We sell floor-care appliances to households and want to add a robot vacuum cleaner that also wipes the floor and maps rooms with a laser scanner. Owners run it daily and unattended, on hard floors, rugs and low carpet.

1. Volume: 150,000 a year.
2. It must pass between chair legs 400 mm apart and under furniture 115 mm above the floor. Mass at most 4.2 kg, empty.
3. It holds at least 0.35 l of dust and 70 ml of water, and vacuums and wipes in one pass.
4. Suction of 1 kPa.
5. It runs 1.35 h on a charge at a rated 30 W, from a 14.4 V battery.
6. It travels at 0.2 m/s or more and crosses door sills 15 mm high.
7. It sweeps at least 30 mm beyond its own edge, to reach into corners.
8. It notices an obstacle, met straight on or at a corner, before pushing with more than 5 N.
9. It stops at the top of a stair from full speed.
10. It charges on our present dock, which gives 20 V and 1 A through two sprung contacts, 84 mm apart, 60 mm behind the robot's front edge and 13 mm above the floor.
11. Hair, fine dust and splashes are normal. They must not reach the electronics.
12. The owner empties the dust with the robot standing on the floor, and clears hair without tools. A screwdriver is enough to change the battery.

Our plant has injection moulding up to large housings, overmoulding, ultrasonic welding, painting and assembly lines. Suppliers cover pressing, turning, gear cutting, die casting, extrusion, springs, rubber, foam and textile cutting, circuit boards, motors, batteries and sensors.

## Design

**What the brief means in numbers**

I plan for 3.7 kg, which is 36 N. Cruising over carpet with a wet cloth takes about 7 N (4 N rolling, 3 N cloth). A blocked robot can push with at most 0.7 x 36 = 25 N before its tyres slip. The other hard cases are a 15 mm sill, a stair edge at full speed and hair round every shaft.

**Placing things in a low, round body**

1. *Dust bin in the middle, scanner at the rear.* The bin lifts out through a lid, so the robot stays on the floor. A scanner in the centre sees evenly, but its 100 mm cap would stand in the middle of a 162 mm lid. A rear drawer would take the place of the fan. The turret therefore sits 125 mm behind the centre, with the fan below it.

2. *Roller ahead of the axle, battery ahead of the roller.* The water tank fills the space behind the axle, so there is one caster, at the front, and the centre of mass must stay ahead of the wheels. The 215 g pack lies 89 mm ahead of the axle and moves the centre forward by 215 x 89 / 3,700 = 5 mm. I estimate 7 mm in all. That is little, so the controller limits acceleration to 0.5 m/s².

3. *Tank under the belly.* It floats on two hooks, and two springs press the cloth on the floor. Hooks 12 and 9 mm wide let it fit one way only. The price is that the owner turns the robot over to fit it.

**Getting over sills**

4. *Wheels on swing arms.* Rigid wheels lose the floor when the belly rides on a sill. Each arm is its own gearbox, 55.9 mm from pivot to axle, and drops 26.5 degrees: 55.9 x sin 26.5 = 25 mm. The motor lies ahead of the wheel and forms the pivot. Motor, encoder, gearbox and wheel in one line would take about 73 mm of width; this takes 57.

5. *Wheel spring.* It pulls 13.5 N at 36.5 mm from the pivot, so the tyre gets 13.5 x 36.5 / 55.9 = 8.8 N. That is less than the sprung weight on a wheel, estimated at 10.8 N, so at rest the arm lies on its upper stop. Driving ahead with 7 N adds 3.5 x 38 / 55.9 = 2.4 N, so on carpet the body may rise a little off the stops.

6. *Ramps.* The caster's fork, the roller frame's nose and two skids on the battery door all slope, to ride up an edge.

**Picking up dirt and hair**

7. *Floating roller.* The hood swings on two trunnions beside the throat, so the roller follows the floor while the throat's foam seal hardly moves. A hexagon drives one end and a sliding cap carries the other. The frame unclips, and the roller comes out by hand.

8. *Fan.* A 56 mm impeller at 14,000 rpm has a tip speed of 41 m/s. Half of 1.2 x 41² gives 1.0 kPa. Mesh, foam and pleated filter stand before it as one unit.

9. *Side brushes.* They turn at 106 mm ahead and 106 mm aside, and sweep a radius of 65 mm. On the diagonal they reach 215 mm from the centre, where the bumper's lip ends at 179.

**Torque: need against supply**

- Wheel: 7 N / 2 x 0.038 m = 0.13 N m. The motor gives 8 mN m x 59.6 x 0.75 = 0.36. A 0.9 N m peak loads the last 12-tooth pinion with 51 N, about 51 / (6 x 0.8 x 0.3) = 35 MPa, for short moments only.
- Roller: about 2 N at 19.8 mm = 0.04 N m. Supply 8 mN m x 7.2 x 0.82 = 0.047.
- Side brush: about 0.5 N at 65 mm = 0.03 N m. Supply 2 mN m x 40 x 0.65 = 0.05.
- Scanner: a 5.95:1 belt gives 0.6 mN m x 5.95 x 0.85 = 3 mN m. Bearing drag is to be measured.
- Fan: the 14 W motor gives about 7 mN m at 14,000 rpm, or 10 W at the shaft. The impeller's need is to be measured.

**Feeling walls and stairs**

10. *Floating bumper.* A bumper on a single slide could jam under a corner blow. This one rests on a ledge, held from below by a strip whose two pins sit in V-shaped windows. It can move 4 mm back, and either side can swing in first. Two sprung levers push it forward, so that the vees centre it, and interrupt light barriers after about 1.1 mm.

11. *Drop sensors.* The front pair looks down 17.5 mm ahead of the trailing caster's contact point. From 0.26 m/s, with 10 ms to react, stopping there takes 2.3 m/s².

**Materials and processes at 150,000 a year**

- Housings are injection moulded: flame-retardant ABS for chassis and bay cover, painted PC-ABS for shell and bumper, clear PC for the bin.
- Arm cases, wheel housings and gear cases are PA6-GF30, to hold gear centres. The fan housing is PBT-GF30.
- Moulded gears pair PA6 with acetal, which run well together. The roller and brush motors have turned and hobbed brass pinions, pressed on knurled shafts.
- Foam, felt and cloth are die-cut, charging pads and turret disc stamped, springs coiled, the caster stem cold-headed.
- The holes that join the top shell to chassis and deck panel are slots 1.2 mm longer than wide. They point to the robot's centre, so they take up shrinkage and still locate.
- Where mould halves shut on each other over some height, the faces lean at least 3.5 degrees.
- Bought: motors, ball bearings, battery, sensors, laser, camera, filter cassette, switches, speaker and screws.

**Wiring**

One main board lies over the front, with sockets along its edges. A screwed cover roofs the roller bay below it. Leads to the arms and the floating hood have slack. The main switch's lead has a loop, so that the shell can be lifted off.

**Order of assembly**

1. Build arms, brush drives, roller drive, fan, laser unit, bin and tank aside. Grease the gears before closing them.
2. Fit charging pads, sensors, battery contacts, caster, levers and light barriers to the chassis.
3. Fit brush drives, roller unit and bay cover, then arms, wheel housings and wheel springs.
4. Fit the fan, then the main board, and plug in the leads.
5. Insert the bin, plug in the leads of laser unit and main switch, and screw on the finished top shell from below.
6. Fit bumper and strip, then battery and door.
7. From below, add roller, frame, side brushes and tank.

For service, the battery door has two screws, and the side brushes pull off.

**Check against the brief**

The changes named below as needed before release are not yet in the model: among other things, it still has a turret cap without springs, switch or stop, and a caster and drive wheels that don't come off by hand.

1. Volume: the formed pieces suit series tools; how many sets 150,000 a year take is to be worked out from cycle times.
2. Size and mass: met. 354 mm long and wide, for 400; 103 high, for 115; 3.7 kg planned, for 4.2.
3. Capacity: met by volume; how full the bin gets before dust blocks its inlet flap is to be tested; if under 0.35 l, the inlet must sit higher. Dust: 0.36 l ahead of the filter, plus 0.05 beside it, less the cover's dish, about 0.39 l. Water: 17,250 mm² x 5 mm less ribs, about 83 ml, for 70. The cloth trails the roller, so one pass does both. On rugs it stays down and wets them: it needs a lift, or the buyer must say whether owners may take the tank off.
4. Suction: likely missed; the estimate has no margin for leaks and losses in filters and ducts. Before release the fan needs a faster motor or a larger impeller, sized by measured losses.
5. Running time: met by calculation with new cells; ageing to be tested. The pack has 3,350 mAh cells: 14.4 x 3.35 / 30 = 1.61 h. Cells of 2,850 mAh and the same size would give 14.4 x 2.85 / 30 = 1.37 h, which leaves nothing for ageing, or for the charge still in the pack when the robot switches off at 12 V. The larger ones cost more and take about a sixth longer to charge. Their spare 1 - 1.35 / 1.61 = 16% must cover both; how many daily runs it outlasts is to be tested.
6. Speed: met, 65 rpm on 38 mm tyres is 0.26 m/s, for 0.2. Sills: to be tested. The ramps suit the height, but tyres may slip on a smooth sill, and the tank can lift only 2 mm. If it sticks, the tyres need more grip or the tank more lift.
7. Corner reach: met, 36 mm beyond the lip, for 30.
8. Bump force: about 2.4 N at the switching point by calculation, if each lever spring gives 2.4 / 2 x 29 / 19 = 1.8 N there; friction and corner blows to be tested. Missed for furniture edges 86 to 103 mm above the floor: they meet only the turret, which has no bump sensor. Before release the turret's cap must give way on springs and trip a switch before 5 N. Its posts stand 42 - 2.6 - 37.5 = 1.9 mm from the spinning laser head, so a stop must catch it sooner, also when the open lid leans on it.
9. Stairs: to be tested on slippery floors. If it slides too far, full speed must drop: 0.2 m/s needs only 1.3 m/s². No sensor looks down at the rear, so the robot may back up only over floor that it has just crossed.
10. Dock: met. Pads with a face of 13 x 14 mm lie on the contact positions, 12.6 mm above the floor. The charger gives the pack at most 0.93 A x 16.8 V = 16 W, of the dock's 20.
11. Dirt and splashes: to be tested. The bay cover, the seals and the hair guards at the shafts are there for this. But the arms' horns pass through open slots, 18 x 10 mm, in the wheel housings' roofs, which must get flexible seals. The 4 x 6 mm holes under the spring hooks on these roofs must be covered too.
12. Service: met for bin, battery, roller and side brushes. Missed for the caster, and likely for the drive wheels: they don't come off without tools, so hair there must be picked out in place. Before release the caster must pull out by hand, on a stem that snaps into the chassis, and its wheel out of the fork. The drive wheels stand 1.5 mm from their arms, too close for fingers: unless trials show that hair there can be drawn out by its ends, they must come off by hand too, in wider wells.

The main weakness is the light caster: 36 N x 7 / 129 = 2 N. I expect it to lift at about 1.2 m/s², so safe running depends on the speed ramp, which must be tried with a full bin and made slower if the caster lifts.

design.py (build123d, millimetres) builds the pieces and their assembly, and ends with product, the parts list, where each made piece names the folder of its shop programs. Its other words: bodies: what moves as one, the first standing still; joins: how the copies of a body hold; joints: a tree, each at 0 in the pose drawn; after: joints that move first; stops: copies that meet at the end of a range; couples: gears, screws, belts and cables; followers: pushed along until they touch; rolls: how it runs on the floor; springs: their two ends; cables: drawn only; order: each copy with the way it comes from, and how far; show: about six seconds of the product at work; along: threaded on before the wire is fixed; bends: pressed aside as the other moves; limbs: a latch, tab or flap that bends as part of its piece; yearly: how many are made in a year; spec: the ratings, loads, sizes and flows of such a product; drives: what moves each axis; tools: tool points with their payload. Part 1 of 5:

FILE: design.py
"""Round robot vacuum and mop with a rear laser turret. +x is forward, +y is left."""
import math
from functools import cache

from build123d import *


SIDES = 1, -1  # left, right
DRAFT = 0.6
SHUT_OFF = 3.5  # lean of the faces where a mould's halves shut on each other
FLOOR_T, WALL, PLATE, THIN = 3.5, 3, 2.5, 2  # floor, shells, flat plates and gear cases
PLAY, BARB = 0.3, 0.8  # between moulded pieces that move; catch of a snap arm
BIG, SMALL = 2.9, 2.2  # thread-forming screws
PILOT, CLEAR, BOSS = {BIG: 2.3, SMALL: 1.75}, {BIG: 3.3, SMALL: 2.5}, {BIG: 6, SMALL: 4.6}
WALL_R, CORNER_R, ROOT_R = 1.5, 1, 0.8  # inside corners between the chassis' walls, between thin walls, and at the roots of ribs and bosses
SLOT = 1.2  # by so much a slotted hole is longer than wide: it takes up the scatter in shrinkage between two large mouldings
GATE_STUB = 0.5  # room for the stub of an edge gate
GATE_DIMPLE = 8, 0.8  # across, deep: room for the stub of the bin's sprue
GEAR_GATE_R, GATE_GROOVE = 13.8, (2.4, 0.5)  # the stub of a gear's gate runs in a groove of the cover, so wide and deep

# Body
HEIGHT = 103
HEM_Z, BEVEL_Z, CREASE_Z, RIM_Z = 19, 67, 75.5, 86
FLANK_R, REAR_R, BEVEL_R, CREASE_R, RIM_R, GROOVE_R = 176, 174, 174.8, 172, 162, 157
SPLIT, END_CHAMFER = 5, 0.3  # gap between shell and bumper at the hem; slope of the chamfer inside the ends of their walls
DECK_Z, PANEL_Z, PANEL_R = 83, 85.5, 152.5
CEILING_Z = DECK_Z - WALL
FRONT_CEILING_Z = CEILING_Z - 1.2  # the deck is thicker where no wall props it
ARCH_STEP = 5  # degrees between the rows of the flank's arch, from the side rearward
ARCH = [(67, 75), (66.5, 75), (65.5, 74.8), (63.5, 74), (59.5, 71), (53, 66), (44.5, 58), (31, 47.5), (6, 35.5), (-24, 23), (-55, 10)]  # lower and upper edge of its bevel
VENT_TOP, VENT_PITCH, VENT_H, VENT_ROWS, VENT_STAGGER = 64.5, 5.5, 2.5, 4, 2.1
VENT_GROUPS = [(54, 42.5), (39, 29.5), (27, 14)]  # degrees from the rear, top row
VENT_MIDDLE = 11.5  # half of the middle group
LID_FRONT, LID_FRONT_Y, LID_REAR, LID_CORNER, LID_REAR_Y, LID_SEAM = 86, 104, -76.5, -65, 94, 0.4
LID_HINGE_X, LID_HINGE_Y, LID_PIN_D, LID_PIN_L, LID_KNUCKLE = -73.7, 80, 2.5, 6, 10
LID_MAGNET_AT, LID_MAGNET_Z = (78, 0), 80.8
KEY_X, KEY_L, KEY_W = 125, 25, 23
KEY_STROKE, KEY_SLACK, KEY_FLANGE = 0.3, 0.4, 1.2  # the slack above and below the stroke takes up the tolerances
SWITCH_AT = 45, 4, 76  # main switch, under the lid
SHELL_POSTS = [(x, s * y) for x, y in ((136, 47), (-56, 141), (-122, 92)) for s in SIDES]
SHELL_JOINT_Z = 68
PANEL_SCREWS, PANEL_BOSS_Z = [(x, s * y) for x, y in ((114, 21), (80, 117), (-81, 87), (-126, 70)) for s in SIDES], 78  # beside the key and the lid's pins too
LAMP_AT, LAMP_D = (104, 30), 4  # Wi-Fi lamp
LAMP_STEM_D, LAMP_FOOT = 3, 63

# Bumper
BUMPER_WALL, BUMPER_TRAVEL, BUMPER_SWAY, BRIM_Z = 3, 4, 2, DECK_Z + 0.8  # travel astern and to each side; underside of the brim over the deck
LIP_R, LIP_SHIFT, LIP_Z, LIP_END = 177.5, 2, 27, 16
WINDOW_Z, WINDOW_ENDS, WINDOW_STEP = 48.5, (85, 77.5), (46.5, 44)  # slanted ends and step: degrees from the front, top and bottom
DOCK_WINDOW = 45, 32, 42  # width, bottom, top
MULLIONS = (15, 170.9), (42, 170.9), (64, 168.4)  # degrees from the front, inner radius; the last spans the window's high end
MULLION_FOOT_R = 170.9  # the last is set back so far beside the wheel housing, which it passes when the bumper swings in
STRIP_ARC, STRIP_R, STRIP_SCREW_R, STRIP_ANGLES, STRIP_BOSS_TOP = 57, (160.5, 173), 169.5, (9.5, 54), 30
STRIP_PIN_R, STRIP_PIN_ANGLE, STRIP_PIN_D, STRIP_SINK = 163, 32, 4, 1
LEVER_AT, LEVER_Z, LEVER_T, LEVER_HUB, LEVER_NOSE_Y, LEVER_SPRING_Y = (147, 57), 45.5, 4, 12, 28, 38
LEVER_SPRING_X = 137, 151
BARRIER_AT, BARRIER_Z = (137, 17), 41  # light barrier of each lever

# Chassis
UNDER_Z, LEDGE_Z = 13, 21.5
FLOOR_Z, LEDGE_TOP = UNDER_Z + FLOOR_T, LEDGE_Z + PLATE
FLAT_R, LEDGE_R, FRONT_R = 140, 153, 168.5
REAR_FLAT_R, REAR_STEP_X, RAMP_X, RAMP_SLOPE = 160, -39, -112, 0.1
FENCE_R, FENCE_Z, SIDE_FENCE_R, SIDE_FENCE_Z = 166.4, 64, 168, 70  # walls behind the bumper
REAR_WALL_R, REAR_WALL_Z, BULKHEAD_X, BAFFLE_Y, BAFFLE_Z = 170.5, 44, -66.5, 69, 48  # walls of the exhaust chamber
BAY_REAR, BAY_FRONT, BAY_Y, BAY_WALL, BAY_TOP, BAY_LOW, ROLLER_BAY_X = -70, 80, 90, 3.5, 79, 54, 17.5  # bin and roller bay
COVER_X, COVER_Y, COVER_WALL, CHIMNEY_Y, COVER_SCREWS = (21, 81.1), 92.6, 2.1, 26, [(85.5, s * 86) for s in SIDES]  # roof of the roller's bay
BATTERY_X, BATTERY_Y, BATTERY_TOP, BATTERY = (82.8, 104), 69.2, 56.3, (19.5, 135, 38)
BATTERY_SHIFT, BATTERY_KEY, BATTERY_PAD, BATTERY_PAD_Z, LEAF_PRESS = 1.2, 3, (12, 24, 4), 38, 0.5  # the pad holds the pack against its contacts
SKID_Y, SKID_X, SKID_Z = 45, 86, 7  # on the battery door: they lift the robot over a door strip ahead of the roller
BATTERY_MID, CONTACT_W, CONTACT_Z = sum(BATTERY_X) / 2, 12, (36, 50)
DOOR_SCREWS = [(BATTERY_MID + 0.5, s * 76.5) for s in SIDES]
PAD_AT, PAD_L, PAD_W, PAD_T, PAD_LEG_W, PAD_LEG_H = (119, 42), 16, 14, 0.4, 5, 8  # charging pads
DROP_SENSORS = [(x, s * y, turn * s) for x, y, turn in ((145, 33, 90), (86.3, 127, -90)) for s in SIDES]  # place and way of the ear
DROP_L, DROP_W, DROP_EAR, DROP_SEAT = 12, 7, 11, 29
EYES = [(s * a, r) for a, r in ((29, FENCE_R), (76, SIDE_FENCE_R)) for s in SIDES]  # obstacle sensors
EYE_W, EYE_Z = 12, 53
SPEAKER_AT, SPEAKER_D, SPEAKER_Z = (-88, -112), 36, 18.5
REED_X, REED_Z, BIN_MAGNET_Y, BIN_MAGNET_Z = -44, 66, -74.5, 70.5  # bin switch
BOARD_Z, BOARD_T = 59.5, 1.6
BOARD_HOLES = [(x, s * y) for x, y in ((110, 55), (127, 16)) for s in SIDES]
BOARD_OUTLINE = [(67, 61, 2), (67, -16, 2), (30, -16, 2), (30, -93, 2), (78, -93, 2), (78, -61, 2), (120, -61, 2), (141, -22, 2), (141, 22, 2), (120, 61, 2)]
MODULE_AT, MODULE_SIZE, MODULE_LIFT, MODULE_ROWS = (48, -52), (30, 46), 6, 22.86  # mapping processor
JST = {"PH": (2, 3.9, 1.35, 6.25, 4.8), "XH": (2.5, 4.9, 2.3, 9.2, 6.1), "VH": (3.96, 3.9, 1.4, 14.9, 9)}  # side-entry sockets: pitch, ends, back and mouth from the pins, height
SOCKETS = {  # series, poles, place of the mouth and the way it faces
    "battery": ("VH", 3, 75, 61, 90), "switch": ("VH", 2, 67, -6, 180), "roller": ("XH", 2, 67, 20, 180), "pads": ("XH", 2, 141, -6.5, 0), "dock": ("PH", 4, 141, 5, 0),
    "laser": ("PH", 6, 69, -93, -90), "fan": ("PH", 4, 55.5, -93, -90), "speaker": ("PH", 2, 46, -93, -90), "bin": ("PH", 2, 38.5, -93, -90),
    **{f"{side} {name}": (series, poles, x, s * y, s * way) for s, side in zip(SIDES, ("left", "right"))
       for name, series, poles, x, y, way in (("wheel", "PH", 9, 93, 61, 90), ("brush", "PH", 2, 123, 55.5, 28), ("front", "PH", 5, 137, 29.5, 28))}}

# Gear trains from the motor on: pinion, wheel, module
WHEEL_TRAIN = (12, 45, 0.5), (12, 52, 0.6), (12, 44, 0.8)
ROLLER_TRAIN = (11, 52, 0.6), (19, 29, 0.8)
BRUSH_TRAIN = (9, 54, 0.5), (9, 60, 0.5)
BACKLASH = 0.16  # of the module


def shafts(train):
    """Where each shaft of a straight train lies, from the motor along -x."""
    return [-sum((a + b) * m / 2 for a, b, m in train[:k]) for k in range(len(train) + 1)]


WHEEL_SHAFTS, ROLLER_SHAFTS, BRUSH_SHAFTS = map(shafts, (WHEEL_TRAIN, ROLLER_TRAIN, BRUSH_TRAIN))

# Can motors: diameter, length, shaft diameter and length, boss diameter and height, screw thread and distance from the axis
WHEEL_MOTOR = 27.7, 32.6, 2.3, 9, 10, 2, 2.5, 8
ROLLER_MOTOR = 27.7, 37.8, 2.3, 12, 10, 2, 2.5, 8
BRUSH_MOTOR = 24.4, 30.8, 2, 7, 6.4, 1.5, 2.5, 8.5
LASER_MOTOR = 24.4, 12.3, 2, 8, 6, 1.2, 2, 8.5
FAN_MOTOR = 32, 11, 3, 11, 9, 1.5, 2.5, 9.5

# Wheels
AXLE_X, TYRE_R, TYRE_W, TYRE_T, TREAD_BLOCKS, TREAD_GAP, TREAD_DEPTH = 4, 38, 19, 4.5, 28, 1.6, 1.4
PIVOT_X, ARM_Y, WHEEL_GAP, DROP = AXLE_X - WHEEL_SHAFTS[-1], 131, 1.5, 26.5  # the arm swings about the motor
ARM_R, ARM_SPLIT, ARM_T, SLEEVE_L, JOURNAL_D, STUB_D = (16.3, 21), 9, 15.5, 28, 31.6, 8
ARM_SCREWS = (12, 0), (-19, 13.6), (-19, -13.6), (WHEEL_SHAFTS[-1] - 24, 0)
HORN_W, HORN_PLATE, HORN_BARB, HORN_BARB_Z, SPRING_Y, SPRING_Z, SPRING_HOOK_X = 4, 3.6, 2, 7.2, 136.5, 74.5, -22.5
SPRING_WINDOW = 6.6, 5.6  # under the spring's hook: its reach astern, its width
THRUST_R, ENCODER_ROOM = 17.7, (44, 76, 92.35)  # ribs that stop the arm inboard; recess in the bay's wall
WELL_X, WELL_Y, WELL_WALL, WELL_ROOF = (-38.9, 80.9), (104.1, 150.7), 2.6, 62.6
WELL_SCREWS, WELL_EARS = ((-44.3, 124), (30, 98.7), (24, 156.1)), (0, 90, -90)  # and the way from each to the wall
DROP_SWITCH_AT, DROP_SWITCH_TURN, DROP_SWITCH_PINS, DROP_SWITCH_SLOPE = (45.7, 147.4), 21.5, 3.25, 12.5  # the horn works it only in the last 2 degrees of the drop
AXLE_HEX, AXLE_END = 6.8, -13.5

# Caster
CASTER_X, CASTER_R, CASTER_BOTTOM = 133, 20, 5.5
CASTER_TOP, CASTER_TRAIL, CASTER_WHEEL_R, CASTER_WHEEL_W, CASTER_ROOF, STEM_D, STEM_TOP = 28, 5.5, 10, 14, 30.5, 5, 44
CASTER_RAMP = (6.5, CASTER_BOTTOM), (CASTER_R + 1, 21)  # its leading side rides up a step

# Roller unit
ROLLER_X, ROLLER_Z, ROLLER_R, CORE_R, CORE_Y, ROLLER_TWIST = 47, 19.8, 19.8, 10.5, 69.2, -40  # the ends of each vee lead, and gather the dirt toward the throat
HOOD_R, HOOD_WALL, HOOD_Y, HOOD_BOTTOM, SILL_Z = 21, 2.4, 75.9, 7, 29
FLOAT_X, FLOAT_Z, FLOAT = 13, 40.5, (-2.5, 8)  # the roller can sink 1.5 below the floor, and rise 5
TRUNNION_D, TRUNNION_Y, SHOULDER_D, SHOULDER_Y = 7, 93.2, 10, 89.9
NOSE_X, NOSE_ANGLE = (67.5, 76), 38  # steep enough to reach the chassis, flat enough for a sill to lift the unit
REST_X, REST_Y, REST_Z, REST_D = 66, 92.3, 24, 6
THROAT_X, THROAT_Z, THROAT_TILT, THROAT_W, THROAT_H, SEAL_T, SEAL_GAP = 9.5, 42, 20, 63, 17, 6.4, 4.5
CATCH_Y, CATCH_X, CATCH_Z = 52, 24.6, (23, 20)  # front and rear
CASE_R, CASE_SPLIT, CASE_T, CASE_SCREWS, CASE_MOUNTS = (14.2, 18.6, 15.1), 7, 13.6, (-4, 18.4), (-26, 22)
ROLLER_HEX, ROLLER_HEX_L, HEX_LEAD, CAP_W, CAP_FLANGE = 8, 4.5, 1.2, 28, 1.6
FOOT_T, FOOT_ANGLE, SLOT_ANGLE, STAVE_R = 1.2, 18, 8, 12.9  # feet of blades and bristles, in T-slots between four staves

# Side brushes
BRUSH_XY, BRUSH_R, BRUSH_HUB_D, BRUSH_HUB_Z, BRUSH_DROOP, BRUSH_PHASE = 106, 65, 17, (8, 17.5), 28, 36
BRUSH_ROOT, BRUSH_ARM_L, BRUSH_ARM_D, TUFT_D = (5, 14), 13, 5.6, 2.8
BRUSH_BOX_TURN, BRUSH_BOX_R, BRUSH_BOX_H, BRUSH_EARS, BRUSH_SQUARE = -63, (15.4, 17.9), 10, (19, -54.5), 5
SLEEVE_W, SLEEVE_FLANGE, SLEEVE_Z, PRONG_ROOT, SPIGOT_D = 9, 1.2, 10.3, 14.8, 3.5  # hard sleeve in the hub, under which the shaft's prongs click; upper bearing of the shaft

# Bin
BIN_REAR, BIN_Y, BIN_Z, BIN_WALL = -69.6, 85, (FLOOR_Z, 73), 3
BIN_KEY_X, BIN_KEY_W, BIN_KEY_LEAD, BIN_FRONT_WALL = -56, 3.4, 2.8, 2.6
BIN_NOTCH = -64.2, 63.7  # its rear corners make room for the cover's hinge
BIN_GATE = -30, 0
BIN_COVER_Z, COVER_SEAL_T, COVER_SEAL_INSET = 74, 1.5, (0.8, 2.7)
BIN_HINGE, BIN_HINGE_Y, BIN_HINGE_R = (-68, 76), (70, 73.4, 80), 2.2
LATCH_X, LATCH_Z, LATCH_W, LATCH_TIP = 18.5, 63, 14, (23.4, 58)
FILTER_X, FILTER_Y, FILTER_T, FILTER_H, FOAM_T, MESH_T, FILTER_SEAL_T = -63.4, 58, 18, 50, 5, 1, 4
TRAY_WALL, TRAY_SLEEVE, TRAY_STEP, GRILLE_T = 1.4, 15, 1.6, 1.6
FILTER_LEAN = 0.55  # with the tub's rear wall, so that its seal is squeezed evenly
HANDLE_X, HANDLE_Y, HANDLE_Z, HANDLE_L, HANDLE_T, HANDLE_W = -28, 62, 80.2, 40, 4.2, 7
OUTLET_Y, OUTLET_Z = 38, (24, 33.5)

# Fan
FAN_X, FAN_Z, FAN_H, IMPELLER_R, EYE_R, BLADES = -113, 36, 14, 28, 14, 11
SCROLL_R, SCROLL_STEP, SCROLL_MOUTH = 32, 3, (-18, -46)
DUCT_FRONT, DUCT_Y, DUCT_Z = -73.8, 44, 19.4
FAN_MOUNTS, FAN_SCREWS = ((20, 49), (20, -49), (-41, 26)), ((-8, 41.2), (25.5, -26), (-16.6, -40))

# Laser turret
TURRET_X, CAP_R, CAP_FLAT, CAP_Z, COLLAR_R, ROTOR_R, DISC_R, DISC_T = -125, 50, 43, 92, 46.5, 37.5, 46.5, 0.8
CAP_POST_R, CAP_POST_D, CAP_POST_ANGLES = 42, 5.2, (30, -30, 135, -135)
LASER_Z, LASER_MOUNTS = 68, [(a * 28, b * 39) for a in SIDES for b in SIDES]
BELT_D, BELT_Z, BELT_R, BELT_SPAN = 1.5, 74.6, (32.75, 5.5), 52
ROTOR_Z, BEAM_Z, ROTOR_TOP, ROTOR_POSTS, ROTOR_POST_Z = 78, 89, 98.5, ((-29, 0), (4, 29), (4, -29)), 92
LASER_Y, CAMERA_Y, OPTICS_X, INDEX_R, INDEX_TEETH, INDEX_ANGLE = 15, -11, 20, 24.5, 15, 160
HEAD_BOARD, HEAD_BOARD_Z, HEAD_BOARD_HOLES = (-26, 7, 21), 81, ((-17, 16.5), (-17, -16.5))

# Tank and cloth
TANK_X, TANK_Y, TANK_Z, TANK_WALL, CLOTH_T = (-112, -6), 92, (2, 9, 11), 2, 2
TANK_FLOAT, TANK_SPRING_Y, TANK_SPRING_TOP = (-1.5, 2), 105.5, 21.5  # it floats on its hooks, and two springs press the cloth on the floor
TANK_HOOK_X, TANK_HOOK_Y, TANK_HOOK_W, TANK_CATCH_Z = -56, 98.15, (12, 9), 25  # unequal hooks: it fits one way only
WICKS, WICK_D, FILLER_AT, FILLER_D, PLUG_TAB_Z = [(-20, y) for y in (-63, -21, 21, 63)], 6, (-88, 0), 12, 9.9
TAPES, TAPE_SIZE = [(-40, 0), (-85, 0)], (16, 110)


# Sketches and features


def polar(r, angle, at=(0, 0)):
    return at[0] + r * math.cos(math.radians(angle)), at[1] + r * math.sin(math.radians(angle))


def tan(angle):
    return math.tan(math.radians(angle))


def both(x, y):
    return [(x, s * y) for s in SIDES]


def upward(face):
    return face if face.normal_at().Z > 0 else -face


def outline(*corners):
    """A flat face through corners (x, y) or (x, y, radius)."""
    face = upward(Face(Wire.make_polygon([c[:2] for c in corners])))
    for x, y, radius in (c for c in corners if len(c) == 3 and c[2]):
        face = face.fillet_2d(radius, [face.vertices().sort_by_distance((x, y, 0))[0]])
    return upward(face)


def mirrored(*corners):
    """An outline that is symmetric about x, from its +y half."""
    return outline(*corners, *[(c[0], -c[1], *c[2:]) for c in reversed(corners)])


def rect(x0, x1, y0, y1, r=0):
    return outline((x0, y0, r), (x1, y0, r), (x1, y1, r), (x0, y1, r))


def centred(length, width, r=0, at=(0, 0)):
    return rect(at[0] - length / 2, at[0] + length / 2, at[1] - width / 2, at[1] + width / 2, r)


def disc(d, at=(0, 0)):
    return Pos(*at) * Face(Wire.make_circle(d / 2))


def slots(places, d, centre=(0, 0)):
    """Slots d wide that point to the centre, which they locate however the piece has shrunk."""
    return [Pos(x, y) * Rot(0, 0, math.degrees(math.atan2(y - centre[1], x - centre[0]))) * hull((SLOT / 2, d / 2), (-SLOT / 2, d / 2)) for x, y in places]


def hexagon(flats):
    return outline(*[polar(flats / math.sqrt(3), 60 * k) for k in range(6)])


def merged(face, *others):
    return upward(face.fuse(*others).faces()[0])


def hull(*circles):
    """The outline round circles (x, radius) that follow each other along -x."""
    turns = [math.degrees(math.acos((r0 - r1) / (x1 - x0))) for (x0, r0), (x1, r1) in zip(circles, circles[1:])]
    edges = []
    for k, (x, r) in enumerate(circles):
        a, b = turns[k - 1] if k else -turns[0], turns[k] if k < len(turns) else 360 - turns[-1]
        for s in SIDES if 0 < k < len(turns) else SIDES[:1]:
            edges.append(Edge.make_three_point_arc(*[polar(r, s * t, (x, 0)) for t in (a, (a + b) / 2, b)]))
        if k < len(turns):
            edges += [Edge.make_line(polar(r, s * b, (x, 0)), polar(circles[k + 1][1], s * b, (circles[k + 1][0], 0))) for s in SIDES]
    return upward(Face(Wire.combine(edges)[0]))


def sector(r0, r1, a0, a1):
    arcs = [Edge.make_three_point_arc(*[polar(r, a) for a in (a0, (a0 + a1) / 2, a1)]) for r in (r0, r1)]
    return upward(Face(Wire.combine(arcs + [Edge.make_line(polar(r0, a), polar(r1, a)) for a in (a0, a1)])[0]))


def tooth_form(stage, pinion):
    """Count, module, profile shift and tip radius."""
    count, module = stage[0 if pinion else 1], stage[2]
    shift = (0.35 if stage[0] < 17 else 0) * (1 if pinion else -1)
    return count, module, shift, (count / 2 + shift + (0.85 if shift > 0 else 1)) * module


def teeth(stage, pinion):
    """Involute teeth of 20 degrees. A pinion has a tooth toward -x, its wheel a gap toward +x."""
    (count, module, shift, tip), alpha = tooth_form(stage, pinion), math.radians(20)
    base, root = count * module / 2 * math.cos(alpha), (count / 2 + shift - 1.25) * module

    def half(r):
        roll = math.acos(base / max(r, base))
        return math.degrees((math.pi / 2 + 2 * shift * math.tan(alpha) - BACKLASH / 2) / count + math.tan(alpha) - alpha - math.tan(roll) + roll)

    start, edges = max(base, root), []
    for k in range(count):
        mid = (180 if pinion else 180 / count) + k * 360 / count
        for s in SIDES:
            edges.append(Edge.make_three_point_arc(*[polar(r, mid + s * half(r)) for r in (start, (start + tip) / 2, tip)]))
            if root < base:
                edges.append(Edge.make_line(polar(root, mid + s * half(root)), polar(base, mid + s * half(base))))
        edges.append(Edge.make_line(polar(tip, mid - half(tip)), polar(tip, mid + half(tip))))
        edges.append(Edge.make_line(polar(root, mid + half(root)), polar(root, mid + 360 / count - half(root))))
    return upward(Face(Wire.combine(edges)[0]))


def prism(sketch, z0, z1, draft=DRAFT):
    """The sketch at z0, extruded to z1; a positive draft narrows it on the way."""
    solid = Solid.extrude(Pos(0, 0, z0) * sketch, (0, 0, z1 - z0))
    sides = [f for f in solid.faces() if abs(f.normal_at().Z) < 0.5]
    return solid.draft(sides, Plane((0, 0, z0), z_dir=(0, 0, z1 - z0)), draft) if draft else solid


def rounded(solid, z, r):
    """The solid with its edges at that height rounded."""
    return solid.fillet(r, solid.edges().filter_by(lambda edge: all(abs((edge @ t).Z - z) < 0.01 for t in (0, 0.5, 1))))


def rooted(solid, z, r):
    """What stands of the solid above a floor at that height, with a fillet round its root."""
    floor = block(-200, 200, -200, 200, z - 20, z)
    whole = solid.fuse(floor)
    root = whole.faces().filter_by_position(Axis.Z, z - 0.01, z + 0.01).sort_by(SortBy.AREA)[-1].inner_wires().edges()
    return whole.fillet(r, root) - floor


def spun(*profile, arc=360, start=0):
    """A profile (radius, z) revolved about z."""
    return Solid.revolve(Rot(0, 0, start) * Rot(90, 0, 0) * outline(*profile), arc, Axis.Z)


def across(profile, y0, y1):
    """A profile in x and z, extruded along y."""
    return Solid.extrude(Pos(0, y0, 0) * Rot(90, 0, 0) * profile, (0, y1 - y0, 0))


def along(profile, x0, x1, draft=0):
    """A profile in y and z, extruded along x."""
    return Plane.YZ.location * prism(profile, x0, x1, draft)


def block(x0, x1, y0, y1, z0, z1):
    return prism(rect(x0, x1, y0, y1), z0, z1, 0)


def cut(solids):
    add(solids, mode=Mode.SUBTRACT)


def pad(sketch, z0, z1, draft=DRAFT):
    add([prism(s, z0, z1, draft) for s in (sketch if isinstance(sketch, list) else [sketch])])


def pocket(sketch, z0, z1, draft=DRAFT):
    cut([prism(s, z0, z1, draft) for s in (sketch if isinstance(sketch, list) else [sketch])])


def hollow(sketch, z0, z1, draft, floor, r=CORNER_R):
    """A pocket whose corner at the floor is rounded."""
    cut(rounded(prism(sketch, z0, z1, draft), floor, r))


def gate_groove(at, z):
    pocket(disc(2 * GEAR_GATE_R + GATE_GROOVE[0], at) - disc(2 * GEAR_GATE_R - GATE_GROOVE[0], at), z, z + GATE_GROOVE[1], 0)


def inside_corners(builder):
    """The sharp inside corners that the last feature has made."""
    sides = {edge: [] for edge in builder.edges(Select.LAST)}
    for face in builder.faces():
        for edge in filter(sides.__contains__, face.edges()):
            sides[edge].append((face.normal_at(edge @ 0.5), edge % 0.5))
    corners = [edge for edge, pair in sides.items() if len(pair) == 2 and pair[0][0].cross(pair[1][0]).dot(pair[0][1]) < -0.7]
    return sorted(corners, key=lambda edge: [round(v, 2) for v in edge @ 0.5])


def blend(builder, r=ROOT_R):
    fillet(inside_corners(builder), r)


def posts(places, d, top, foot):
    """Round posts, d across at their free end."""
    pad([disc(d, at) for at in places], top, foot, -DRAFT)


def holes(places, d, z0, z1):
    pocket([disc(d, at) for at in places], z0, z1, 0)


def seats(places, d, mouth, floor, lead=0.3):
    """Straight bores with a lead-in."""
    way = math.copysign(lead, floor - mouth)
    cut([Pos(*at) * spun((0, mouth), (d / 2 + lead, mouth), (d / 2, mouth + way), (d / 2, floor), (0, floor)) for at in places])


def pilots(places, screw, mouth, floor):
    """Cored holes for thread-forming screws, with a lead-in."""
    r, way = PILOT[screw] / 2, math.copysign(0.3, floor - mouth)
    cut([Pos(*at) * spun((0, mouth), (r + 0.3, mouth), (r, mouth + way), (r - abs(floor - mouth) * tan(0.55), floor), (0, floor)) for at in places])


def hook_taper(x, way, foot, catch, width, ramp):
    """A hook, and the steel under its barb, narrow toward the tip, since the mould's halves shut beside them."""
    up = math.copysign(1, catch - foot)
    half, reach = width / 2 + 3 * tan(SHUT_OFF), BARB + 0.3 + (abs(catch - foot) + ramp + 3) * tan(SHUT_OFF)
    return prism(rect(x - way * 5, x + way * reach, -half, half), foot - up * 3, catch + up * 4, SHUT_OFF)


def hook(x, way, foot, catch, width, ramp, t=1.4):
    """A snap arm along z with its face at x; its barb points the way given and has a 30 degree lead-in. With a ramp behind the barb it can be pulled off."""
    up = math.copysign(1, catch - foot)
    lean = abs(catch - foot) * tan(DRAFT)
    profile = outline((x - way * lean, foot), (x, catch), (x + way * BARB, catch + up * ramp), (x + way * BARB, catch + up * (ramp + 0.4)), (x - way * 0.4, catch + up * (ramp + 2.4)),
                      (x - way * t, catch + up * (ramp + 2.4)), (x - way * (t + 2.4 * lean), foot))
    return across(profile, -width, width) & hook_taper(x, way, foot, catch, width, ramp)


def hook_window(x, way, foot, catch, width, ramp):
    """The room under a hook's barb, and its window through the plate that it stands on."""
    up = math.copysign(1, catch - foot)
    face = [(x + way * up * (z - catch) * tan(DRAFT), z) for z in (foot - up * 3, catch + up * ramp)]
    return across(outline(*face, *[(x + way * 5, z) for _, z in reversed(face)]), -width, width) & hook_taper(x, way, foot, catch, width, ramp)


def hooks(rows):
    cut([place * hook_window(*sizes) for place, *sizes in rows])
    add([place * hook(*sizes) for place, *sizes in rows])


# Top shell, deck and bumper

CAP_POSTS = [polar(CAP_POST_R, a) for a in CAP_POST_ANGLES]
STRIP_SCREWS = [polar(STRIP_SCREW_R, s * a) for a in STRIP_ANGLES for s in SIDES]
STRIP_PINS = [polar(STRIP_PIN_R, s * STRIP_PIN_ANGLE) for s in SIDES]
ROLLER_MOTOR_Z = ROLLER_Z - ROLLER_SHAFTS[-1]


def floated(x, z, angle):
    """Where a point of the roller unit lies when this has swung so far."""
    return Vector(FLOAT_X, FLOAT_Z) + Vector(x - FLOAT_X, z - FLOAT_Z).rotate(Axis.Z, angle)


FLOAT_STOP = floated(ROLLER_X, ROLLER_MOTOR_Z, FLOAT[1]) + Vector(0, CASE_R[0])
REST_STOP = floated(REST_X, REST_Z, FLOAT[0]).Y - REST_D / 2


def flank_r(z):
    return FLANK_R + (BEVEL_R - FLANK_R) * (z - HEM_Z) / (BEVEL_Z - HEM_Z)


def rear_r(z):
    return REAR_R + (CREASE_R - REAR_R) * (z - HEM_Z) / (CREASE_Z - HEM_Z)


def end_x(z, way):
    """Where a wall ends at the gap: the shell's faces forward (1), the bumper's astern (-1)."""
    return -way * (SPLIT / 2 + (z - HEM_Z) * tan(0.55)) - 0.2


def beyond_end(way):
    return across(outline((end_x(0, way), 0), (end_x(HEIGHT, way), HEIGHT), (way * 200, HEIGHT), (way * 200, 0)), -200, 200)


def end_chamfer(inside, way):
    """Chamfers the inner side of a wall's two ends, up to a ridge that runs from the outside of the hem to the wall's inside (radius, z).
    The mould parts on that ridge, so that its halves shut at more than 4 degrees"""
    ridge = [(FLANK_R - 0.4, HEM_Z)] + [(r + 0.3, z) for r, z in inside]
    rows = [Pos(0, 0, z) * mirrored((way * 200, r), (end_x(z, way), r), (end_x(z, way) - way * 5 * END_CHAMFER, r - 5)).outer_wire() for r, z in ridge]
    return Solid.make_loft(rows, ruled=True)


SHELL_INSIDE = (flank_r(BEVEL_Z - WALL) - WALL, BEVEL_Z - WALL + 0.2), (CREASE_R - WALL, CREASE_Z - 1), (RIM_R + 1.5, CEILING_Z)  # at its ends


def drum(wall=0):
    """The plain rear half; with a wall, the room inside it."""
    foot, top, crease = HEM_Z - bool(wall), CEILING_Z if wall else RIM_Z, CREASE_Z - 0.4 * wall
    rim = CREASE_R + (RIM_R - CREASE_R) * (top - CREASE_Z) / (RIM_Z - CREASE_Z) - 1.4 * wall
    return spun((0, foot), (rear_r(foot) - wall, foot), (rear_r(crease) - wall, crease, wall / 2), (rim, top), (0, top), arc=200, start=80)


def arch(section, turn=0):
    """A loft round the left flank through one radial section (radius, z) for each row of the arch."""
    return Solid.make_loft([Rot(0, 0, 90 + turn + k * ARCH_STEP) * Rot(90, 0, 0) * Wire.make_polygon(section(*row)) for k, row in enumerate(ARCH)])


@cache
def rear_body(wall=0):
    """The rear half with its raised flanks; with a wall, the room inside it."""
    foot = HEM_Z - bool(wall)
    flank = arch(lambda low, high: [(160, low - wall), (180, low - wall), (180, -80), (160, -80)], -0.3 * wall)
    flank &= spun((150, foot), (flank_r(foot) - wall, foot), (flank_r(RIM_Z) - wall, RIM_Z), (150, RIM_Z), arc=70, start=80)
    return drum(wall).fuse(flank, flank.mirror(Plane.XZ))


def vents():
    """Slots whose ends slant as the rows are staggered."""
    cuts, slant = [], VENT_STAGGER * VENT_H / VENT_PITCH / 2
    for row in range(VENT_ROWS):
        z, turn = VENT_TOP - row * VENT_PITCH, row * VENT_STAGGER
        for ends in [((s, a), (s, b)) for a, b in VENT_GROUPS for s in SIDES] + [((1, VENT_MIDDLE), (-1, VENT_MIDDLE))]:
            corners = [(*polar(rear_r(z), 180 - s * (a - turn + up * slant)), z + up * VENT_H / 2) for (s, a), ups in zip(ends, ((1, -1), (-1, 1))) for up in ups]
            xs = [x for x, _, _ in corners]
            cuts.append(along(outline(*[(y, z, 0.5) for _, y, z in corners]), max(xs) + 5.5, min(xs) - 5, -DRAFT))
    return cuts


def flatted(r, flat):
    """A circle with a flat toward the front."""
    return upward((disc(2 * r) & rect(-r - 1, flat, -r - 1, r + 1)).faces()[0])


def ribs(sketches, z):
    """Ribs that hang from the ceiling down to z, with a fillet at the root."""
    add([rooted(prism(sketch, -z, -CEILING_Z - 1, -DRAFT), -CEILING_Z, ROOT_R).mirror(Plane.XY) for sketch in sketches])


def ring_rib(z, start, end, inner=CEILING_Z):
    """Such a rib along the deck's edge; inner is the ceiling's height within it."""
    r = GROOVE_R - 2
    section = [[(face + way * 1.2, CEILING_Z + 0.5), (face + way * 1.2, root), (face + way * (root - z) * tan(DRAFT), root, ROOT_R), (face, z)][::way] for face, way, root in ((r, 1, CEILING_Z + 0.05), (r - 1.8, -1, inner + 0.05))]
    return spun(*section[0], *section[1], arc=end - start + 2, start=start - 1) & prism(sector(r - 8, r + 6, start, end), z, CEILING_Z + 1, -DRAFT)


def make_top_shell():
    with BuildPart() as shell:
        add(rear_body())
        cut(rear_body(WALL))
        cut(spun((0, DECK_Z), (GROOVE_R - 0.1, DECK_Z), (GROOVE_R + 0.1, RIM_Z + 1), (0, RIM_Z + 1)))
        cut(beyond_end(1))
        cut(end_chamfer(SHELL_INSIDE, 1))
        pad(disc(2 * GROOVE_R - 1), CEILING_Z, DECK_Z, 0)
        cut(spun((GROOVE_R - 1.5, DECK_Z), (GROOVE_R + 0.5, DECK_Z - 2), (GROOVE_R + 0.5, DECK_Z), arc=180, start=-90))  # leads the bumper's brim on to the deck
        pad((disc(2 * GROOVE_R - 5) & rect(27, 200, -200, 200)).faces()[0], CEILING_Z, FRONT_CEILING_Z, 0)
        cut(vents())
        cut([spun((GROOVE_R + 2.2, CEILING_Z - 1), (GROOVE_R + 2.3, DECK_Z), (RIM_R - 1.4, DECK_Z), (RIM_R + 2, CEILING_Z - 1), arc=48, start=a) for a in (92, 220)])  # the rim is cored
        # collar of the turret
        with Locations((TURRET_X, 0)):
            pad(flatted(COLLAR_R, COLLAR_R - 1), PANEL_Z, CEILING_Z, -1)
            add(prism(sector(COLLAR_R - 6, COLLAR_R, 135, 225), PANEL_Z, CREASE_Z, -1) - Pos(-TURRET_X, 0) * rear_body(WALL))
            pocket(disc(2 * COLLAR_R - 4.4), DECK_Z, CREASE_Z - 3, -1)
            holes([(0, 0)], 2 * ROTOR_R + 3, DECK_Z, RIM_Z + 1)
            pocket(disc(2 * COLLAR_R - 3), PANEL_Z, RIM_Z + 1, 0)
            holes(CAP_POSTS, CLEAR[SMALL], DECK_Z, RIM_Z)
            posts(LASER_MOUNTS, BOSS[BIG], LASER_Z + THIN, CEILING_Z + 0.5)
            pilots(LASER_MOUNTS, BIG, LASER_Z + THIN, CEILING_Z)
        # mouth of the bin bay, and beds for the lid's pins
        pocket(mirrored((LID_REAR - 1, LID_HINGE_Y + 1), (BAY_REAR - 0.7, LID_HINGE_Y + 1), (BAY_REAR - 0.7, BAY_Y + 1.2), (0, BAY_Y + 1.2), (2, BAY_Y), (19, BAY_Y, 3), (19, LATCH_W / 2 + 4.5, 1),
                        (LATCH_TIP[0] + 1, LATCH_W / 2 + 4.5, 2)), CEILING_Z, DECK_Z, 0)
        cut([across(disc(LID_PIN_D + PLAY, (LID_HINGE_X, DECK_Z)), s * LID_HINGE_Y, s * (LID_HINGE_Y + LID_PIN_L + PLAY)) for s in SIDES])
        # skirts whose fingers close the roller hood's pivots, and its upper stop
        for s in SIDES:
            y0, y1 = s * (BAY_Y + 0.9), s * (BAY_Y + 2.6)
            pad(rect(3, COVER_X[0] - 0.5, y0, y1), BAY_LOW + PLAY, CEILING_Z, -DRAFT)
            pad(rect(FLOAT_X - 3, FLOAT_X + 3, y0 + s * 0.1, y1 - s * 0.1), FLOAT_Z + TRUNNION_D / 2 + 0.2, BAY_LOW + PLAY, -0.55)
        pad(centred(10, 2, at=(FLOAT_STOP.X, HOOD_Y + 1)), FLOAT_STOP.Y, CEILING_Z, -DRAFT)
        # well for the main switch
        x, y, z = SWITCH_AT
        pad(centred(31, 25, 4, (x, y)), z - THIN, CEILING_Z, -2)
        pocket(centred(27, 21, 2, (x, y)), z, DECK_Z, -2)
        pocket(centred(19.2, 13, at=(x, y)), z - THIN, z, 0)
        # bed and guide of the key
        pocket(centred(KEY_L + 4, KEY_W + 4, 2, (KEY_X, 0)), DECK_Z - KEY_FLANGE - KEY_STROKE - 2 * KEY_SLACK, DECK_Z, 0)
        posts([(KEY_X, 0)], 8, 73, CEILING_Z)
        pocket(disc(4.4, (KEY_X, 0)), 73, DECK_Z, -DRAFT)
        # stiffening ribs and screw bosses
        add([ring_rib(72, *span) for span in ((-63, 63, FRONT_CEILING_Z), (70, 88), (-88, -70))])  # broken for the wheels' horns
        pad([rect(x - 0.9, x + 0.9, -y, y) for x, y in ((72, 133), (88, 123), (104, 110))] + [rect(28, 143, -30.9, -29.1)], 76, CEILING_Z, -DRAFT)
        ribs([rect(-106, -45, s * 104, s * 105.8) for s in SIDES], 72)
        ribs([rect(BULKHEAD_X - 0.9, BULKHEAD_X + 0.9, s * 105, s * 140) for s in SIDES], SIDE_FENCE_Z + 0.5)
        add([ring_rib(SIDE_FENCE_Z + 0.5, *span) for span in ((92, 158), (-158, -92))])
        ribs([rect(-140.5, LID_REAR - 2, s * 62, s * 63.8) for s in SIDES] + [rect(-94, -92, 63, 125), rect(-116, -114, 63, 104), rect(-116, -114, -104, -63)], 73)  # 3.7 clear of the laser's belt
        pad([rect(72, x, y - 0.9, y + 0.9) for x, y in ((150, 30), (141, 60), (141, -60), (124, 90), (124, -90))], 76, CEILING_Z, -DRAFT)
        posts(SHELL_POSTS, BOSS[BIG], SHELL_JOINT_Z - 1, CEILING_Z)
        pilots(SHELL_POSTS, BIG, SHELL_JOINT_Z - 1, CEILING_Z)
        # slotted sockets that locate the deck panel's bosses, and the guide of the lamp
        pad(slots(PANEL_SCREWS, 8.4), PANEL_BOSS_Z - THIN, CEILING_Z, -DRAFT)
        pocket(slots(PANEL_SCREWS, BOSS[SMALL] + PLAY), PANEL_BOSS_Z, DECK_Z, -DRAFT)
        pocket(slots(PANEL_SCREWS, BOSS[SMALL] + PLAY), DECK_Z - 0.5, DECK_Z, -45)
        pocket(slots(PANEL_SCREWS, CLEAR[SMALL]), PANEL_BOSS_Z - THIN, PANEL_BOSS_Z, 0)
        posts([LAMP_AT], 6.6, 75, CEILING_Z)
        pocket(disc(LAMP_STEM_D + PLAY, LAMP_AT), 75, DECK_Z, -DRAFT)
        # seat of the magnet that holds the lid
        posts([LID_MAGNET_AT], 12.6, LID_MAGNET_Z - 4.8, CEILING_Z)
        holes([LID_MAGNET_AT], 9.8, LID_MAGNET_Z - 0.2, DECK_Z)
        seats([LID_MAGNET_AT], 6.15, LID_MAGNET_Z - 0.2, LID_MAGNET_Z - 3.2)
    return shell.part


TRIM_END = end_x(BEVEL_Z, 1) - 0.1


def make_left_flank_trim():
    with BuildPart() as trim:
        add(arch(lambda low, high: [(168, low + 0.15), (flank_r(low), low + 0.15), (rear_r(high) + 1.1, high - 1.5), (rear_r(high) - 0.3, high - 0.1), (168, high - 0.1)]))
        cut([drum(), block(TRIM_END, 200, -200, 200, 0, RIM_Z), block(-200, 200, -200, 200, -70, HEM_Z)])
    return trim.part


def make_right_flank_trim():
    with BuildPart() as trim:
        add(make_left_flank_trim())
        mirror(about=Plane.XZ, mode=Mode.REPLACE)
    return trim.part


def lid_outline(grow=0):
    return mirrored((LID_REAR - grow, LID_HINGE_Y + grow), (LID_HINGE_X + 3.2 - 3.2 * grow, LID_HINGE_Y + grow), (LID_CORNER - grow, LID_REAR_Y + grow, 4 + grow), (LID_FRONT + grow, LID_FRONT_Y + grow, 5 + grow))


def make_deck_panel():
    with BuildPart() as panel:
        pad(disc(2 * PANEL_R), DECK_Z, PANEL_Z, 0)
        chamfer(panel.edges().group_by(Axis.Z)[-1], 0.6)
        pocket([lid_outline(LID_SEAM), disc(2 * COLLAR_R + 1, (TURRET_X, 0)), centred(KEY_L + 0.6, KEY_W + 0.6, 2.3, (KEY_X, 0)), centred(8, 36, at=(LID_REAR - 3, 0))], DECK_Z, PANEL_Z, 0)
        pocket(centred(4 * LID_SEAM, 2 * (LID_HINGE_Y + LID_SEAM), at=(LID_REAR, 0)), DECK_Z, PANEL_Z, 0)  # lets the lid lean on the turret
        cut([across(disc(LID_PIN_D + PLAY, (LID_HINGE_X, DECK_Z)), s * LID_HINGE_Y, s * (LID_HINGE_Y + LID_PIN_L + PLAY)) for s in SIDES])
        pocket(centred(9, 34, 4, (LID_FRONT, 0)), PANEL_Z - 1.3, PANEL_Z, -20)  # nail notch
        posts(PANEL_SCREWS, BOSS[SMALL], PANEL_BOSS_Z, DECK_Z)
        pilots(PANEL_SCREWS, SMALL, PANEL_BOSS_Z, DECK_Z + 0.2)
        holes([LAMP_AT], LAMP_D + 0.25, DECK_Z, PANEL_Z)
        holes([LAMP_AT], LAMP_D + 2 * GATE_STUB + PLAY, DECK_Z, DECK_Z + 1.2)  # for the stub of the light guide's gate
    return panel.part


def make_light_guide():  # flush in the deck panel, over the board's lamp
    with BuildPart() as guide:
        pad(disc(LAMP_D), DECK_Z, PANEL_Z, 0)
        pad(disc(LAMP_STEM_D), DECK_Z, LAMP_FOOT)
    return guide.part


def make_lid():
    with BuildPart() as lid:
        pad(lid_outline(), DECK_Z, PANEL_Z, 0)
        fillet(lid.edges().filter_by(Axis.Y).group_by(Axis.X)[0].sort_by(Axis.Z)[-1], 2.2)
        for s in SIDES:  # knuckles for the pins
            add(across(disc(4.8, (LID_HINGE_X, DECK_Z)), s * (LID_HINGE_Y - LID_KNUCKLE - 1.5), s * LID_HINGE_Y))
            cut(across(disc(LID_PIN_D + 0.1, (LID_HINGE_X, DECK_Z)), s * (LID_HINGE_Y - LID_KNUCKLE), s * LID_HINGE_Y))
        pad(disc(9, LID_MAGNET_AT), DECK_Z, LID_MAGNET_Z, 0)
        seats([LID_MAGNET_AT], 6.15, LID_MAGNET_Z, LID_MAGNET_Z + 3)
        pocket(centred(5, 30, 2, (LID_FRONT, 0)), DECK_Z, DECK_Z + 1.3, 0)  # grip for a nail
    return lid.part


def make_key():  # it rides on the switch's button, whose spring returns it
    flange = DECK_Z - KEY_SLACK
    with BuildPart() as key:
        pad(centred(KEY_L, KEY_W, 2), flange, PANEL_Z, 0)
        chamfer(key.edges().group_by(Axis.Z)[-1], 0.5)
        pad(centred(KEY_L + 3, KEY_W + 3, 2), flange - KEY_FLANGE, flange, 0)
        pocket(centred(KEY_L - 4, KEY_W - 4, 1), flange - KEY_FLANGE, PANEL_Z - THIN, 0)
        posts([(0, 0)], 3.8, BOARD_Z + BOARD_T + 5, PANEL_Z - THIN)  # stem
    return key.part


def cone_slice(top, bottom):
    """What lies between two slanted radial faces; top and bottom: (degrees from the front, z)."""
    rows = [Wire.make_polygon([(100, 0, z), (*polar(150, a), z), (*polar(200, a), z), (300, 250, z), (300, -250, z), (*polar(200, -a), z), (*polar(150, -a), z)]) for a, z in (top, bottom)]
    return Solid.make_loft(rows, ruled=True)


def front_ring(*profile):
    return spun(*profile, arc=184, start=-92)


BUMPER_INSIDE = (FLANK_R - BUMPER_WALL, HEM_Z), (BEVEL_R - BUMPER_WALL, BEVEL_Z - 0.6), (CREASE_R - 2.7, CREASE_Z - 1.5), (RIM_R - 2.1, BRIM_Z)


def bumper_skin():
    return front_ring((FLANK_R, HEM_Z), (BEVEL_R, BEVEL_Z), (CREASE_R, CREASE_Z), (RIM_R, RIM_Z), (GROOVE_R + 0.1, RIM_Z), (GROOVE_R, BRIM_Z), *reversed(BUMPER_INSIDE))

def window_opening(seam=0):
    """The long window's band; its edges flare outward, and it rises to the crease along the sides."""
    def band(top):
        return front_ring((166, WINDOW_Z + 1.6 + seam), (178, WINDOW_Z - 0.5 + seam), (178, top + 0.7 - seam), (166, top - 1.4 - seam))

    def between(angles, z0, z1, turn):
        rate = (angles[0] - angles[1]) / (z1 - z0)
        return cone_slice((angles[0] + 3 * rate + turn, z1 + 3), (angles[1] - 3 * rate + turn, z0 - 3))

    high, turn = CREASE_Z - 0.3, math.degrees(seam / BEVEL_R)
    (x1, y1), (x0, y0) = polar(CREASE_R, WINDOW_STEP[0]), polar(BEVEL_R, WINDOW_STEP[1])
    rate = (y1 - y0) / (high - BEVEL_Z)
    step = along(outline(*[(s * (y0 + seam + rate * (z - BEVEL_Z) + 0.5), z) for s, z in ((1, 60), (1, 80), (-1, 80), (-1, 60))]), x0 - 30, 200, 1) - band(BEVEL_Z - 0.8)
    flat = block(170, 178, seam - 7, 7 - seam, WINDOW_Z - (0 if seam else GATE_STUB), WINDOW_Z + 3)  # for the gate
    return ((band(high) & between(WINDOW_ENDS, WINDOW_Z, high, -turn)) - step).fuse(flat)


def dock_opening(seam=0):
    width, z0, z1 = DOCK_WINDOW
    return along(rect(seam - width / 2, width / 2 - seam, z0 + seam, z1 - seam, 1.5), 169, 178, -2)


def bumper_room():
    return front_ring((0, HEM_Z), *BUMPER_INSIDE, (0, BRIM_Z))


def shoulder_edges(y):
    """The sides of a strip boss's shoulder, which must span the boss's window in the chassis."""
    return (y - 6.5, y + 6.5) if abs(y) < FLAT_R / 2 else sorted((y - math.copysign(6.5, y), y + math.copysign(3.6, y)))


def make_bumper():
    with BuildPart() as bumper:
        add(bumper_skin())
        # lip, hollow from below
        lip = Pos(LIP_SHIFT, 0) * front_ring((172.5, HEM_Z), (LIP_R, HEM_Z), (LIP_R - 0.2, LIP_Z - 2.2), (LIP_R - 1.6, LIP_Z - 0.6), (172.5, LIP_Z + 0.6))
        add((lip - prism(disc(2 * FLANK_R - 2.2), 0, RIM_Z, 0)) & across(outline((LIP_END, HEM_Z), (LIP_END + 5, LIP_Z + 1), (200, LIP_Z + 1), (200, HEM_Z)), -200, 200))
        cut(Pos(LIP_SHIFT + 1, 0) * front_ring((160, HEM_Z), (LIP_R - 4.6, HEM_Z), (LIP_R - 4.8, LEDGE_TOP), (160, LEDGE_TOP + 3)))
        cut(beyond_end(-1))
        cut(end_chamfer(BUMPER_INSIDE[1:], -1))
        cut([window_opening(), dock_opening()])
        cut(along(centred(5, 2, at=(0, DOCK_WINDOW[1] + 1 - GATE_STUB)), 169, 178, -2))  # room for the stub of the dock window's gate
        # mullions that carry the window
        add([Rot(0, 0, s * a) * prism(rect(r, 174, -1, 1), WINDOW_Z - 4, DECK_Z, -1.2) & bumper_room() for a, r in MULLIONS for s in SIDES])
        knee = MULLION_FOOT_R - 0.4, WELL_ROOF + 1
        relief = outline((FENCE_R, WINDOW_Z - 5), (MULLION_FOOT_R, WINDOW_Z - 5), knee, (FENCE_R, knee[1] + knee[0] - FENCE_R))
        cut([Rot(0, 0, s * MULLIONS[-1][0]) * across(relief, -3, 3) for s in SIDES])
        # bosses for the strip: their shoulders slide on the chassis
        for x, y in STRIP_SCREWS:
            y0, y1 = shoulder_edges(y)
            shoulder = outline((x - 3.4, y0, 2), (x + 22, y0 - 0.6), (x + 22, y1 + 0.6), (x - 3.4, y1, 2))
            slope = across(outline((x - 5, LEDGE_TOP + 0.2), (x + 22, LEDGE_TOP + 0.2), (x + 22, STRIP_BOSS_TOP - 0.8), (x - 5, STRIP_BOSS_TOP - 2)), y0 - 1, y1 + 1)
            add(prism(shoulder, LEDGE_TOP, STRIP_BOSS_TOP, 0) & slope & prism(disc(2 * FLANK_R - 2.6), HEM_Z, RIM_Z, 0))
        posts(STRIP_SCREWS, BOSS[SMALL], LEDGE_Z - PLAY, LEDGE_TOP + 0.5)
        holes(STRIP_SCREWS, PILOT[SMALL], LEDGE_Z - PLAY, STRIP_BOSS_TOP - 2.9)
    return bumper.part


def make_bumper_window():
    with BuildPart() as window:
        add(bumper_skin())
        add(window_opening(0.1), mode=Mode.INTERSECT)
    return window.part


def make_dock_window():
    with BuildPart() as window:
        add(bumper_skin())
        add(dock_opening(0.03), mode=Mode.INTERSECT)
    return window.part


def make_bumper_strip():
    top = LEDGE_Z - PLAY
    with BuildPart() as strip:
        pad(sector(*STRIP_R, -STRIP_ARC, STRIP_ARC), HEM_Z, top, 0)
        for d, z in (CLEAR[SMALL], top), (4.6, HEM_Z + STRIP_SINK):  # the heads are sunk to clear a step of 18
            holes(STRIP_SCREWS[:2], d, HEM_Z, z)
            pocket(slots(STRIP_SCREWS[2:], d, (STRIP_SCREWS[0][0], 0)), HEM_Z, z, 0)
        posts(STRIP_PINS, STRIP_PIN_D, LEDGE_TOP - 0.2, top)
    return strip.part


LEVER_NOSE = math.sqrt((flank_r(LEVER_Z) - BUMPER_WALL - 2.05) ** 2 - LEVER_NOSE_Y ** 2) - LEVER_AT[0], LEVER_NOSE_Y - LEVER_AT[1]


def make_bumper_lever():
    (nx, ny), sx, sy = LEVER_NOSE, LEVER_SPRING_X[1] - LEVER_AT[0], LEVER_SPRING_Y - LEVER_AT[1]
    with BuildPart() as lever:
        arm = merged(outline((-2, -2), (sx, sy + 4), (sx, ny - 6), (sx + 4, ny - 6), (sx + 4, ny - 2), (nx, ny - 1.6), (nx, ny + 1.6), (sx + 5, sy - 4), (sx + 4, sy + 6), (3, 0)), disc(9), disc(4, LEVER_NOSE))
        for s in SIDES:
            pad(arm, 0, s * LEVER_T / 2, 0)
            pad(disc(8.4), s * LEVER_T / 2, s * LEVER_HUB / 2)
        pad(rect(sx - 3, sx + 1, sy - 1.4, sy + 1.4), -1, 1, 0)  # peg for the spring
        add(across(mirrored((sx - 2, 0.25), (sx, 0.6), (sx + 4, 0.6)), ny - 12, ny - 5))  # flag, whose thin edge already stands between the barrier's jaws
        holes([(0, 0)], BOSS[SMALL] + 0.2, -LEVER_HUB, LEVER_HUB)
    return lever.part


# Laser turret


def make_turret_cap():
    top = HEIGHT - PLATE
    with BuildPart() as cap:
        pad(flatted(CAP_R, CAP_FLAT), CAP_Z, HEIGHT, 1)
        chamfer(cap.edges().group_by(Axis.Z)[-1], 0.6)
        room = flatted(CAP_R - THIN, CAP_FLAT - THIN)
        hollow(room.fillet_2d(3, room.vertices().group_by(Axis.X)[-1]), CAP_Z, top, 1, top)
        pad([centred(1.6, 2, at=at) for at in both(0, CAP_R - 0.2)], CAP_Z, HEIGHT - 0.8, 1)  # side ribs
        pocket(flatted(DISC_R + 0.2, CAP_FLAT - 2.3), HEIGHT - DISC_T, HEIGHT, 0)
        posts(CAP_POSTS, CAP_POST_D, PANEL_Z, top)
        add([Rot(0, 0, a) * prism(rect(CAP_POST_R, CAP_R - 1.4, -0.8, 0.8), CAP_Z, top, -DRAFT) for a in CAP_POST_ANGLES])  # webs
        pilots(CAP_POSTS, SMALL, PANEL_Z, top - 0.5)
    return cap.part


def make_turret_disc():
    with BuildPart() as plate:
        pad(flatted(DISC_R, CAP_FLAT - 2.5), 0, DISC_T, 0)
    return plate.part


def make_laser_base():
    top, seat = LASER_Z + THIN, LASER_Z + 0.8
    with BuildPart() as base:
        pad(merged(centred(65, 87, 5), disc(32, (0, BELT_SPAN)), centred(32, 12, at=(0, BELT_SPAN - 6))), LASER_Z, top, 0)
        posts([(0, 0)], 36, seat + 6.6, top)
        blend(base, CORNER_R)
        pad(disc(36), LASER_Z, seat - THIN, 0)
        cut(spun((0, seat), (15.95, seat), (16.01, seat + 6.2), (16.4, seat + 6.6), (0, seat + 6.6)))  # bearing 6804
        holes([(0, 0)], 28, seat - 0.8, seat)
        posts([(0, 0)], 7.8, seat + 5.5, seat - 0.8)  # core of the fixed coil
        pocket(disc(3), seat + 5.5, seat - THIN, -DRAFT)
        holes([(-5.6, 0)], 2.4, seat - THIN, seat)
        pad([sector(INDEX_R - 0.7, INDEX_R + 0.7, k * 360 / INDEX_TEETH, k * 360 / INDEX_TEETH + (12 if k else 6)) for k in range(INDEX_TEETH)], top, top + 3, 0)  # the short tooth marks zero
        holes(LASER_MOUNTS, CLEAR[BIG], LASER_Z, top)
        motor_holes(LASER_MOTOR, (0, BELT_SPAN), 0, LASER_Z, top)
    return base.part


def belt_groove(r):
    root, half = r - BELT_D / 2, BELT_D / 2 + 0.03
    return spun((root, BELT_Z - half, 0.7), (r + 1, BELT_Z - half - 0.1), (r + 1, BELT_Z + half + 0.1), (root, BELT_Z + half, 0.7))


def make_laser_rotor():
    under, ring = ROTOR_Z - THIN, LASER_Z + 7.8
    with BuildPart() as rotor:
        pad(disc(2 * BELT_R[0] + 1.2), ROTOR_Z, BELT_Z - 2, 1)
        cut(belt_groove(BELT_R[0]))
        hollow(disc(2 * BELT_R[0] - 5), under, BELT_Z - 2, -1, under)
        add(spun((0, under), (11.5, under), (11.5, ring), (10.05, ring), (9.99, ring - 6.2), (9.6, ring - 6.6), (0, ring - 6.6)))  # hub in bearing 6804
        pocket(disc(16), ring - 6.6, ROTOR_Z, DRAFT)
        posts(ROTOR_POSTS, BOSS[SMALL], ROTOR_POST_Z, ROTOR_Z)
        blend(rotor, 0.5)
        pilots(ROTOR_POSTS, SMALL, ROTOR_POST_Z, ROTOR_Z + 1)
        posts(HEAD_BOARD_HOLES, BOSS[SMALL], HEAD_BOARD_Z, ROTOR_Z)
        blend(rotor, 0.5)
        posts(HEAD_BOARD_HOLES, BOSS[SMALL], under - 2, under)
        pilots(HEAD_BOARD_HOLES, SMALL, HEAD_BOARD_Z, under - 1.1)
        pad([rect(x - 1, x + 1, CAMERA_Y - 10, LASER_Y + 6) for x in (OPTICS_X - 3, OPTICS_X + 3)], BEAM_Z, ROTOR_Z, -DRAFT)  # cradles of laser and lens
        blend(rotor, 0.5)
        cut([along(disc(d + 0.06, (y, BEAM_Z)), OPTICS_X - 6, OPTICS_X + 6) for d, y in ((8, LASER_Y), (13, CAMERA_Y))])
        holes([polar(INDEX_R, INDEX_ANGLE)], 2.4, under, ROTOR_Z)
    return rotor.part


def make_laser_hood():
    with BuildPart() as hood:
        pad(disc(2 * ROTOR_R), ROTOR_Z - 1, ROTOR_TOP)
        fillet(hood.edges().group_by(Axis.Z)[-1], 1.5)
        hollow(disc(2 * (ROTOR_R - THIN)), ROTOR_Z - 1, ROTOR_TOP - THIN, DRAFT, ROTOR_TOP - THIN)
        posts(ROTOR_POSTS, 7.6, ROTOR_POST_Z, ROTOR_TOP - THIN)
        pocket([disc(4.8, at) for at in ROTOR_POSTS], ROTOR_POST_Z + THIN, ROTOR_TOP, -DRAFT)
        holes(ROTOR_POSTS, CLEAR[SMALL], ROTOR_POST_Z, ROTOR_TOP)
        cut([along(disc(d, (y, BEAM_Z)), 28, 40, -1) for d, y in ((6, LASER_Y), (10, CAMERA_Y))])
    return hood.part


def make_laser_pulley():
    with BuildPart() as pulley:
        pad(disc(2 * BELT_R[1] + 0.8), BELT_Z + 1.5, BELT_Z - 1.5, 0)
        cut(belt_groove(BELT_R[1]))
        posts([(0, 0)], 5, BELT_Z - 4, BELT_Z - 1.5)
        seats([(0, 0)], LASER_MOTOR[2] - 0.04, BELT_Z - 4, BELT_Z + 1.5, 0.2)
    return pulley.part


def make_head_board():
    x0, x1, y = HEAD_BOARD
    with BuildPart() as board:
        pad(rect(x0, x1, -y, y, 2), 0, 1, 0)
        holes(HEAD_BOARD_HOLES, CLEAR[SMALL], 0, 1)
    return board.part


# Chassis

CASTER_WELL_R, DOOR_SEAT, LEVER_TOP = CASTER_R + 2, UNDER_Z + PLATE + THIN, LEVER_Z + LEVER_HUB / 2 + 0.2
TANK_SPRINGS = both(TANK_HOOK_X, TANK_SPRING_Y)
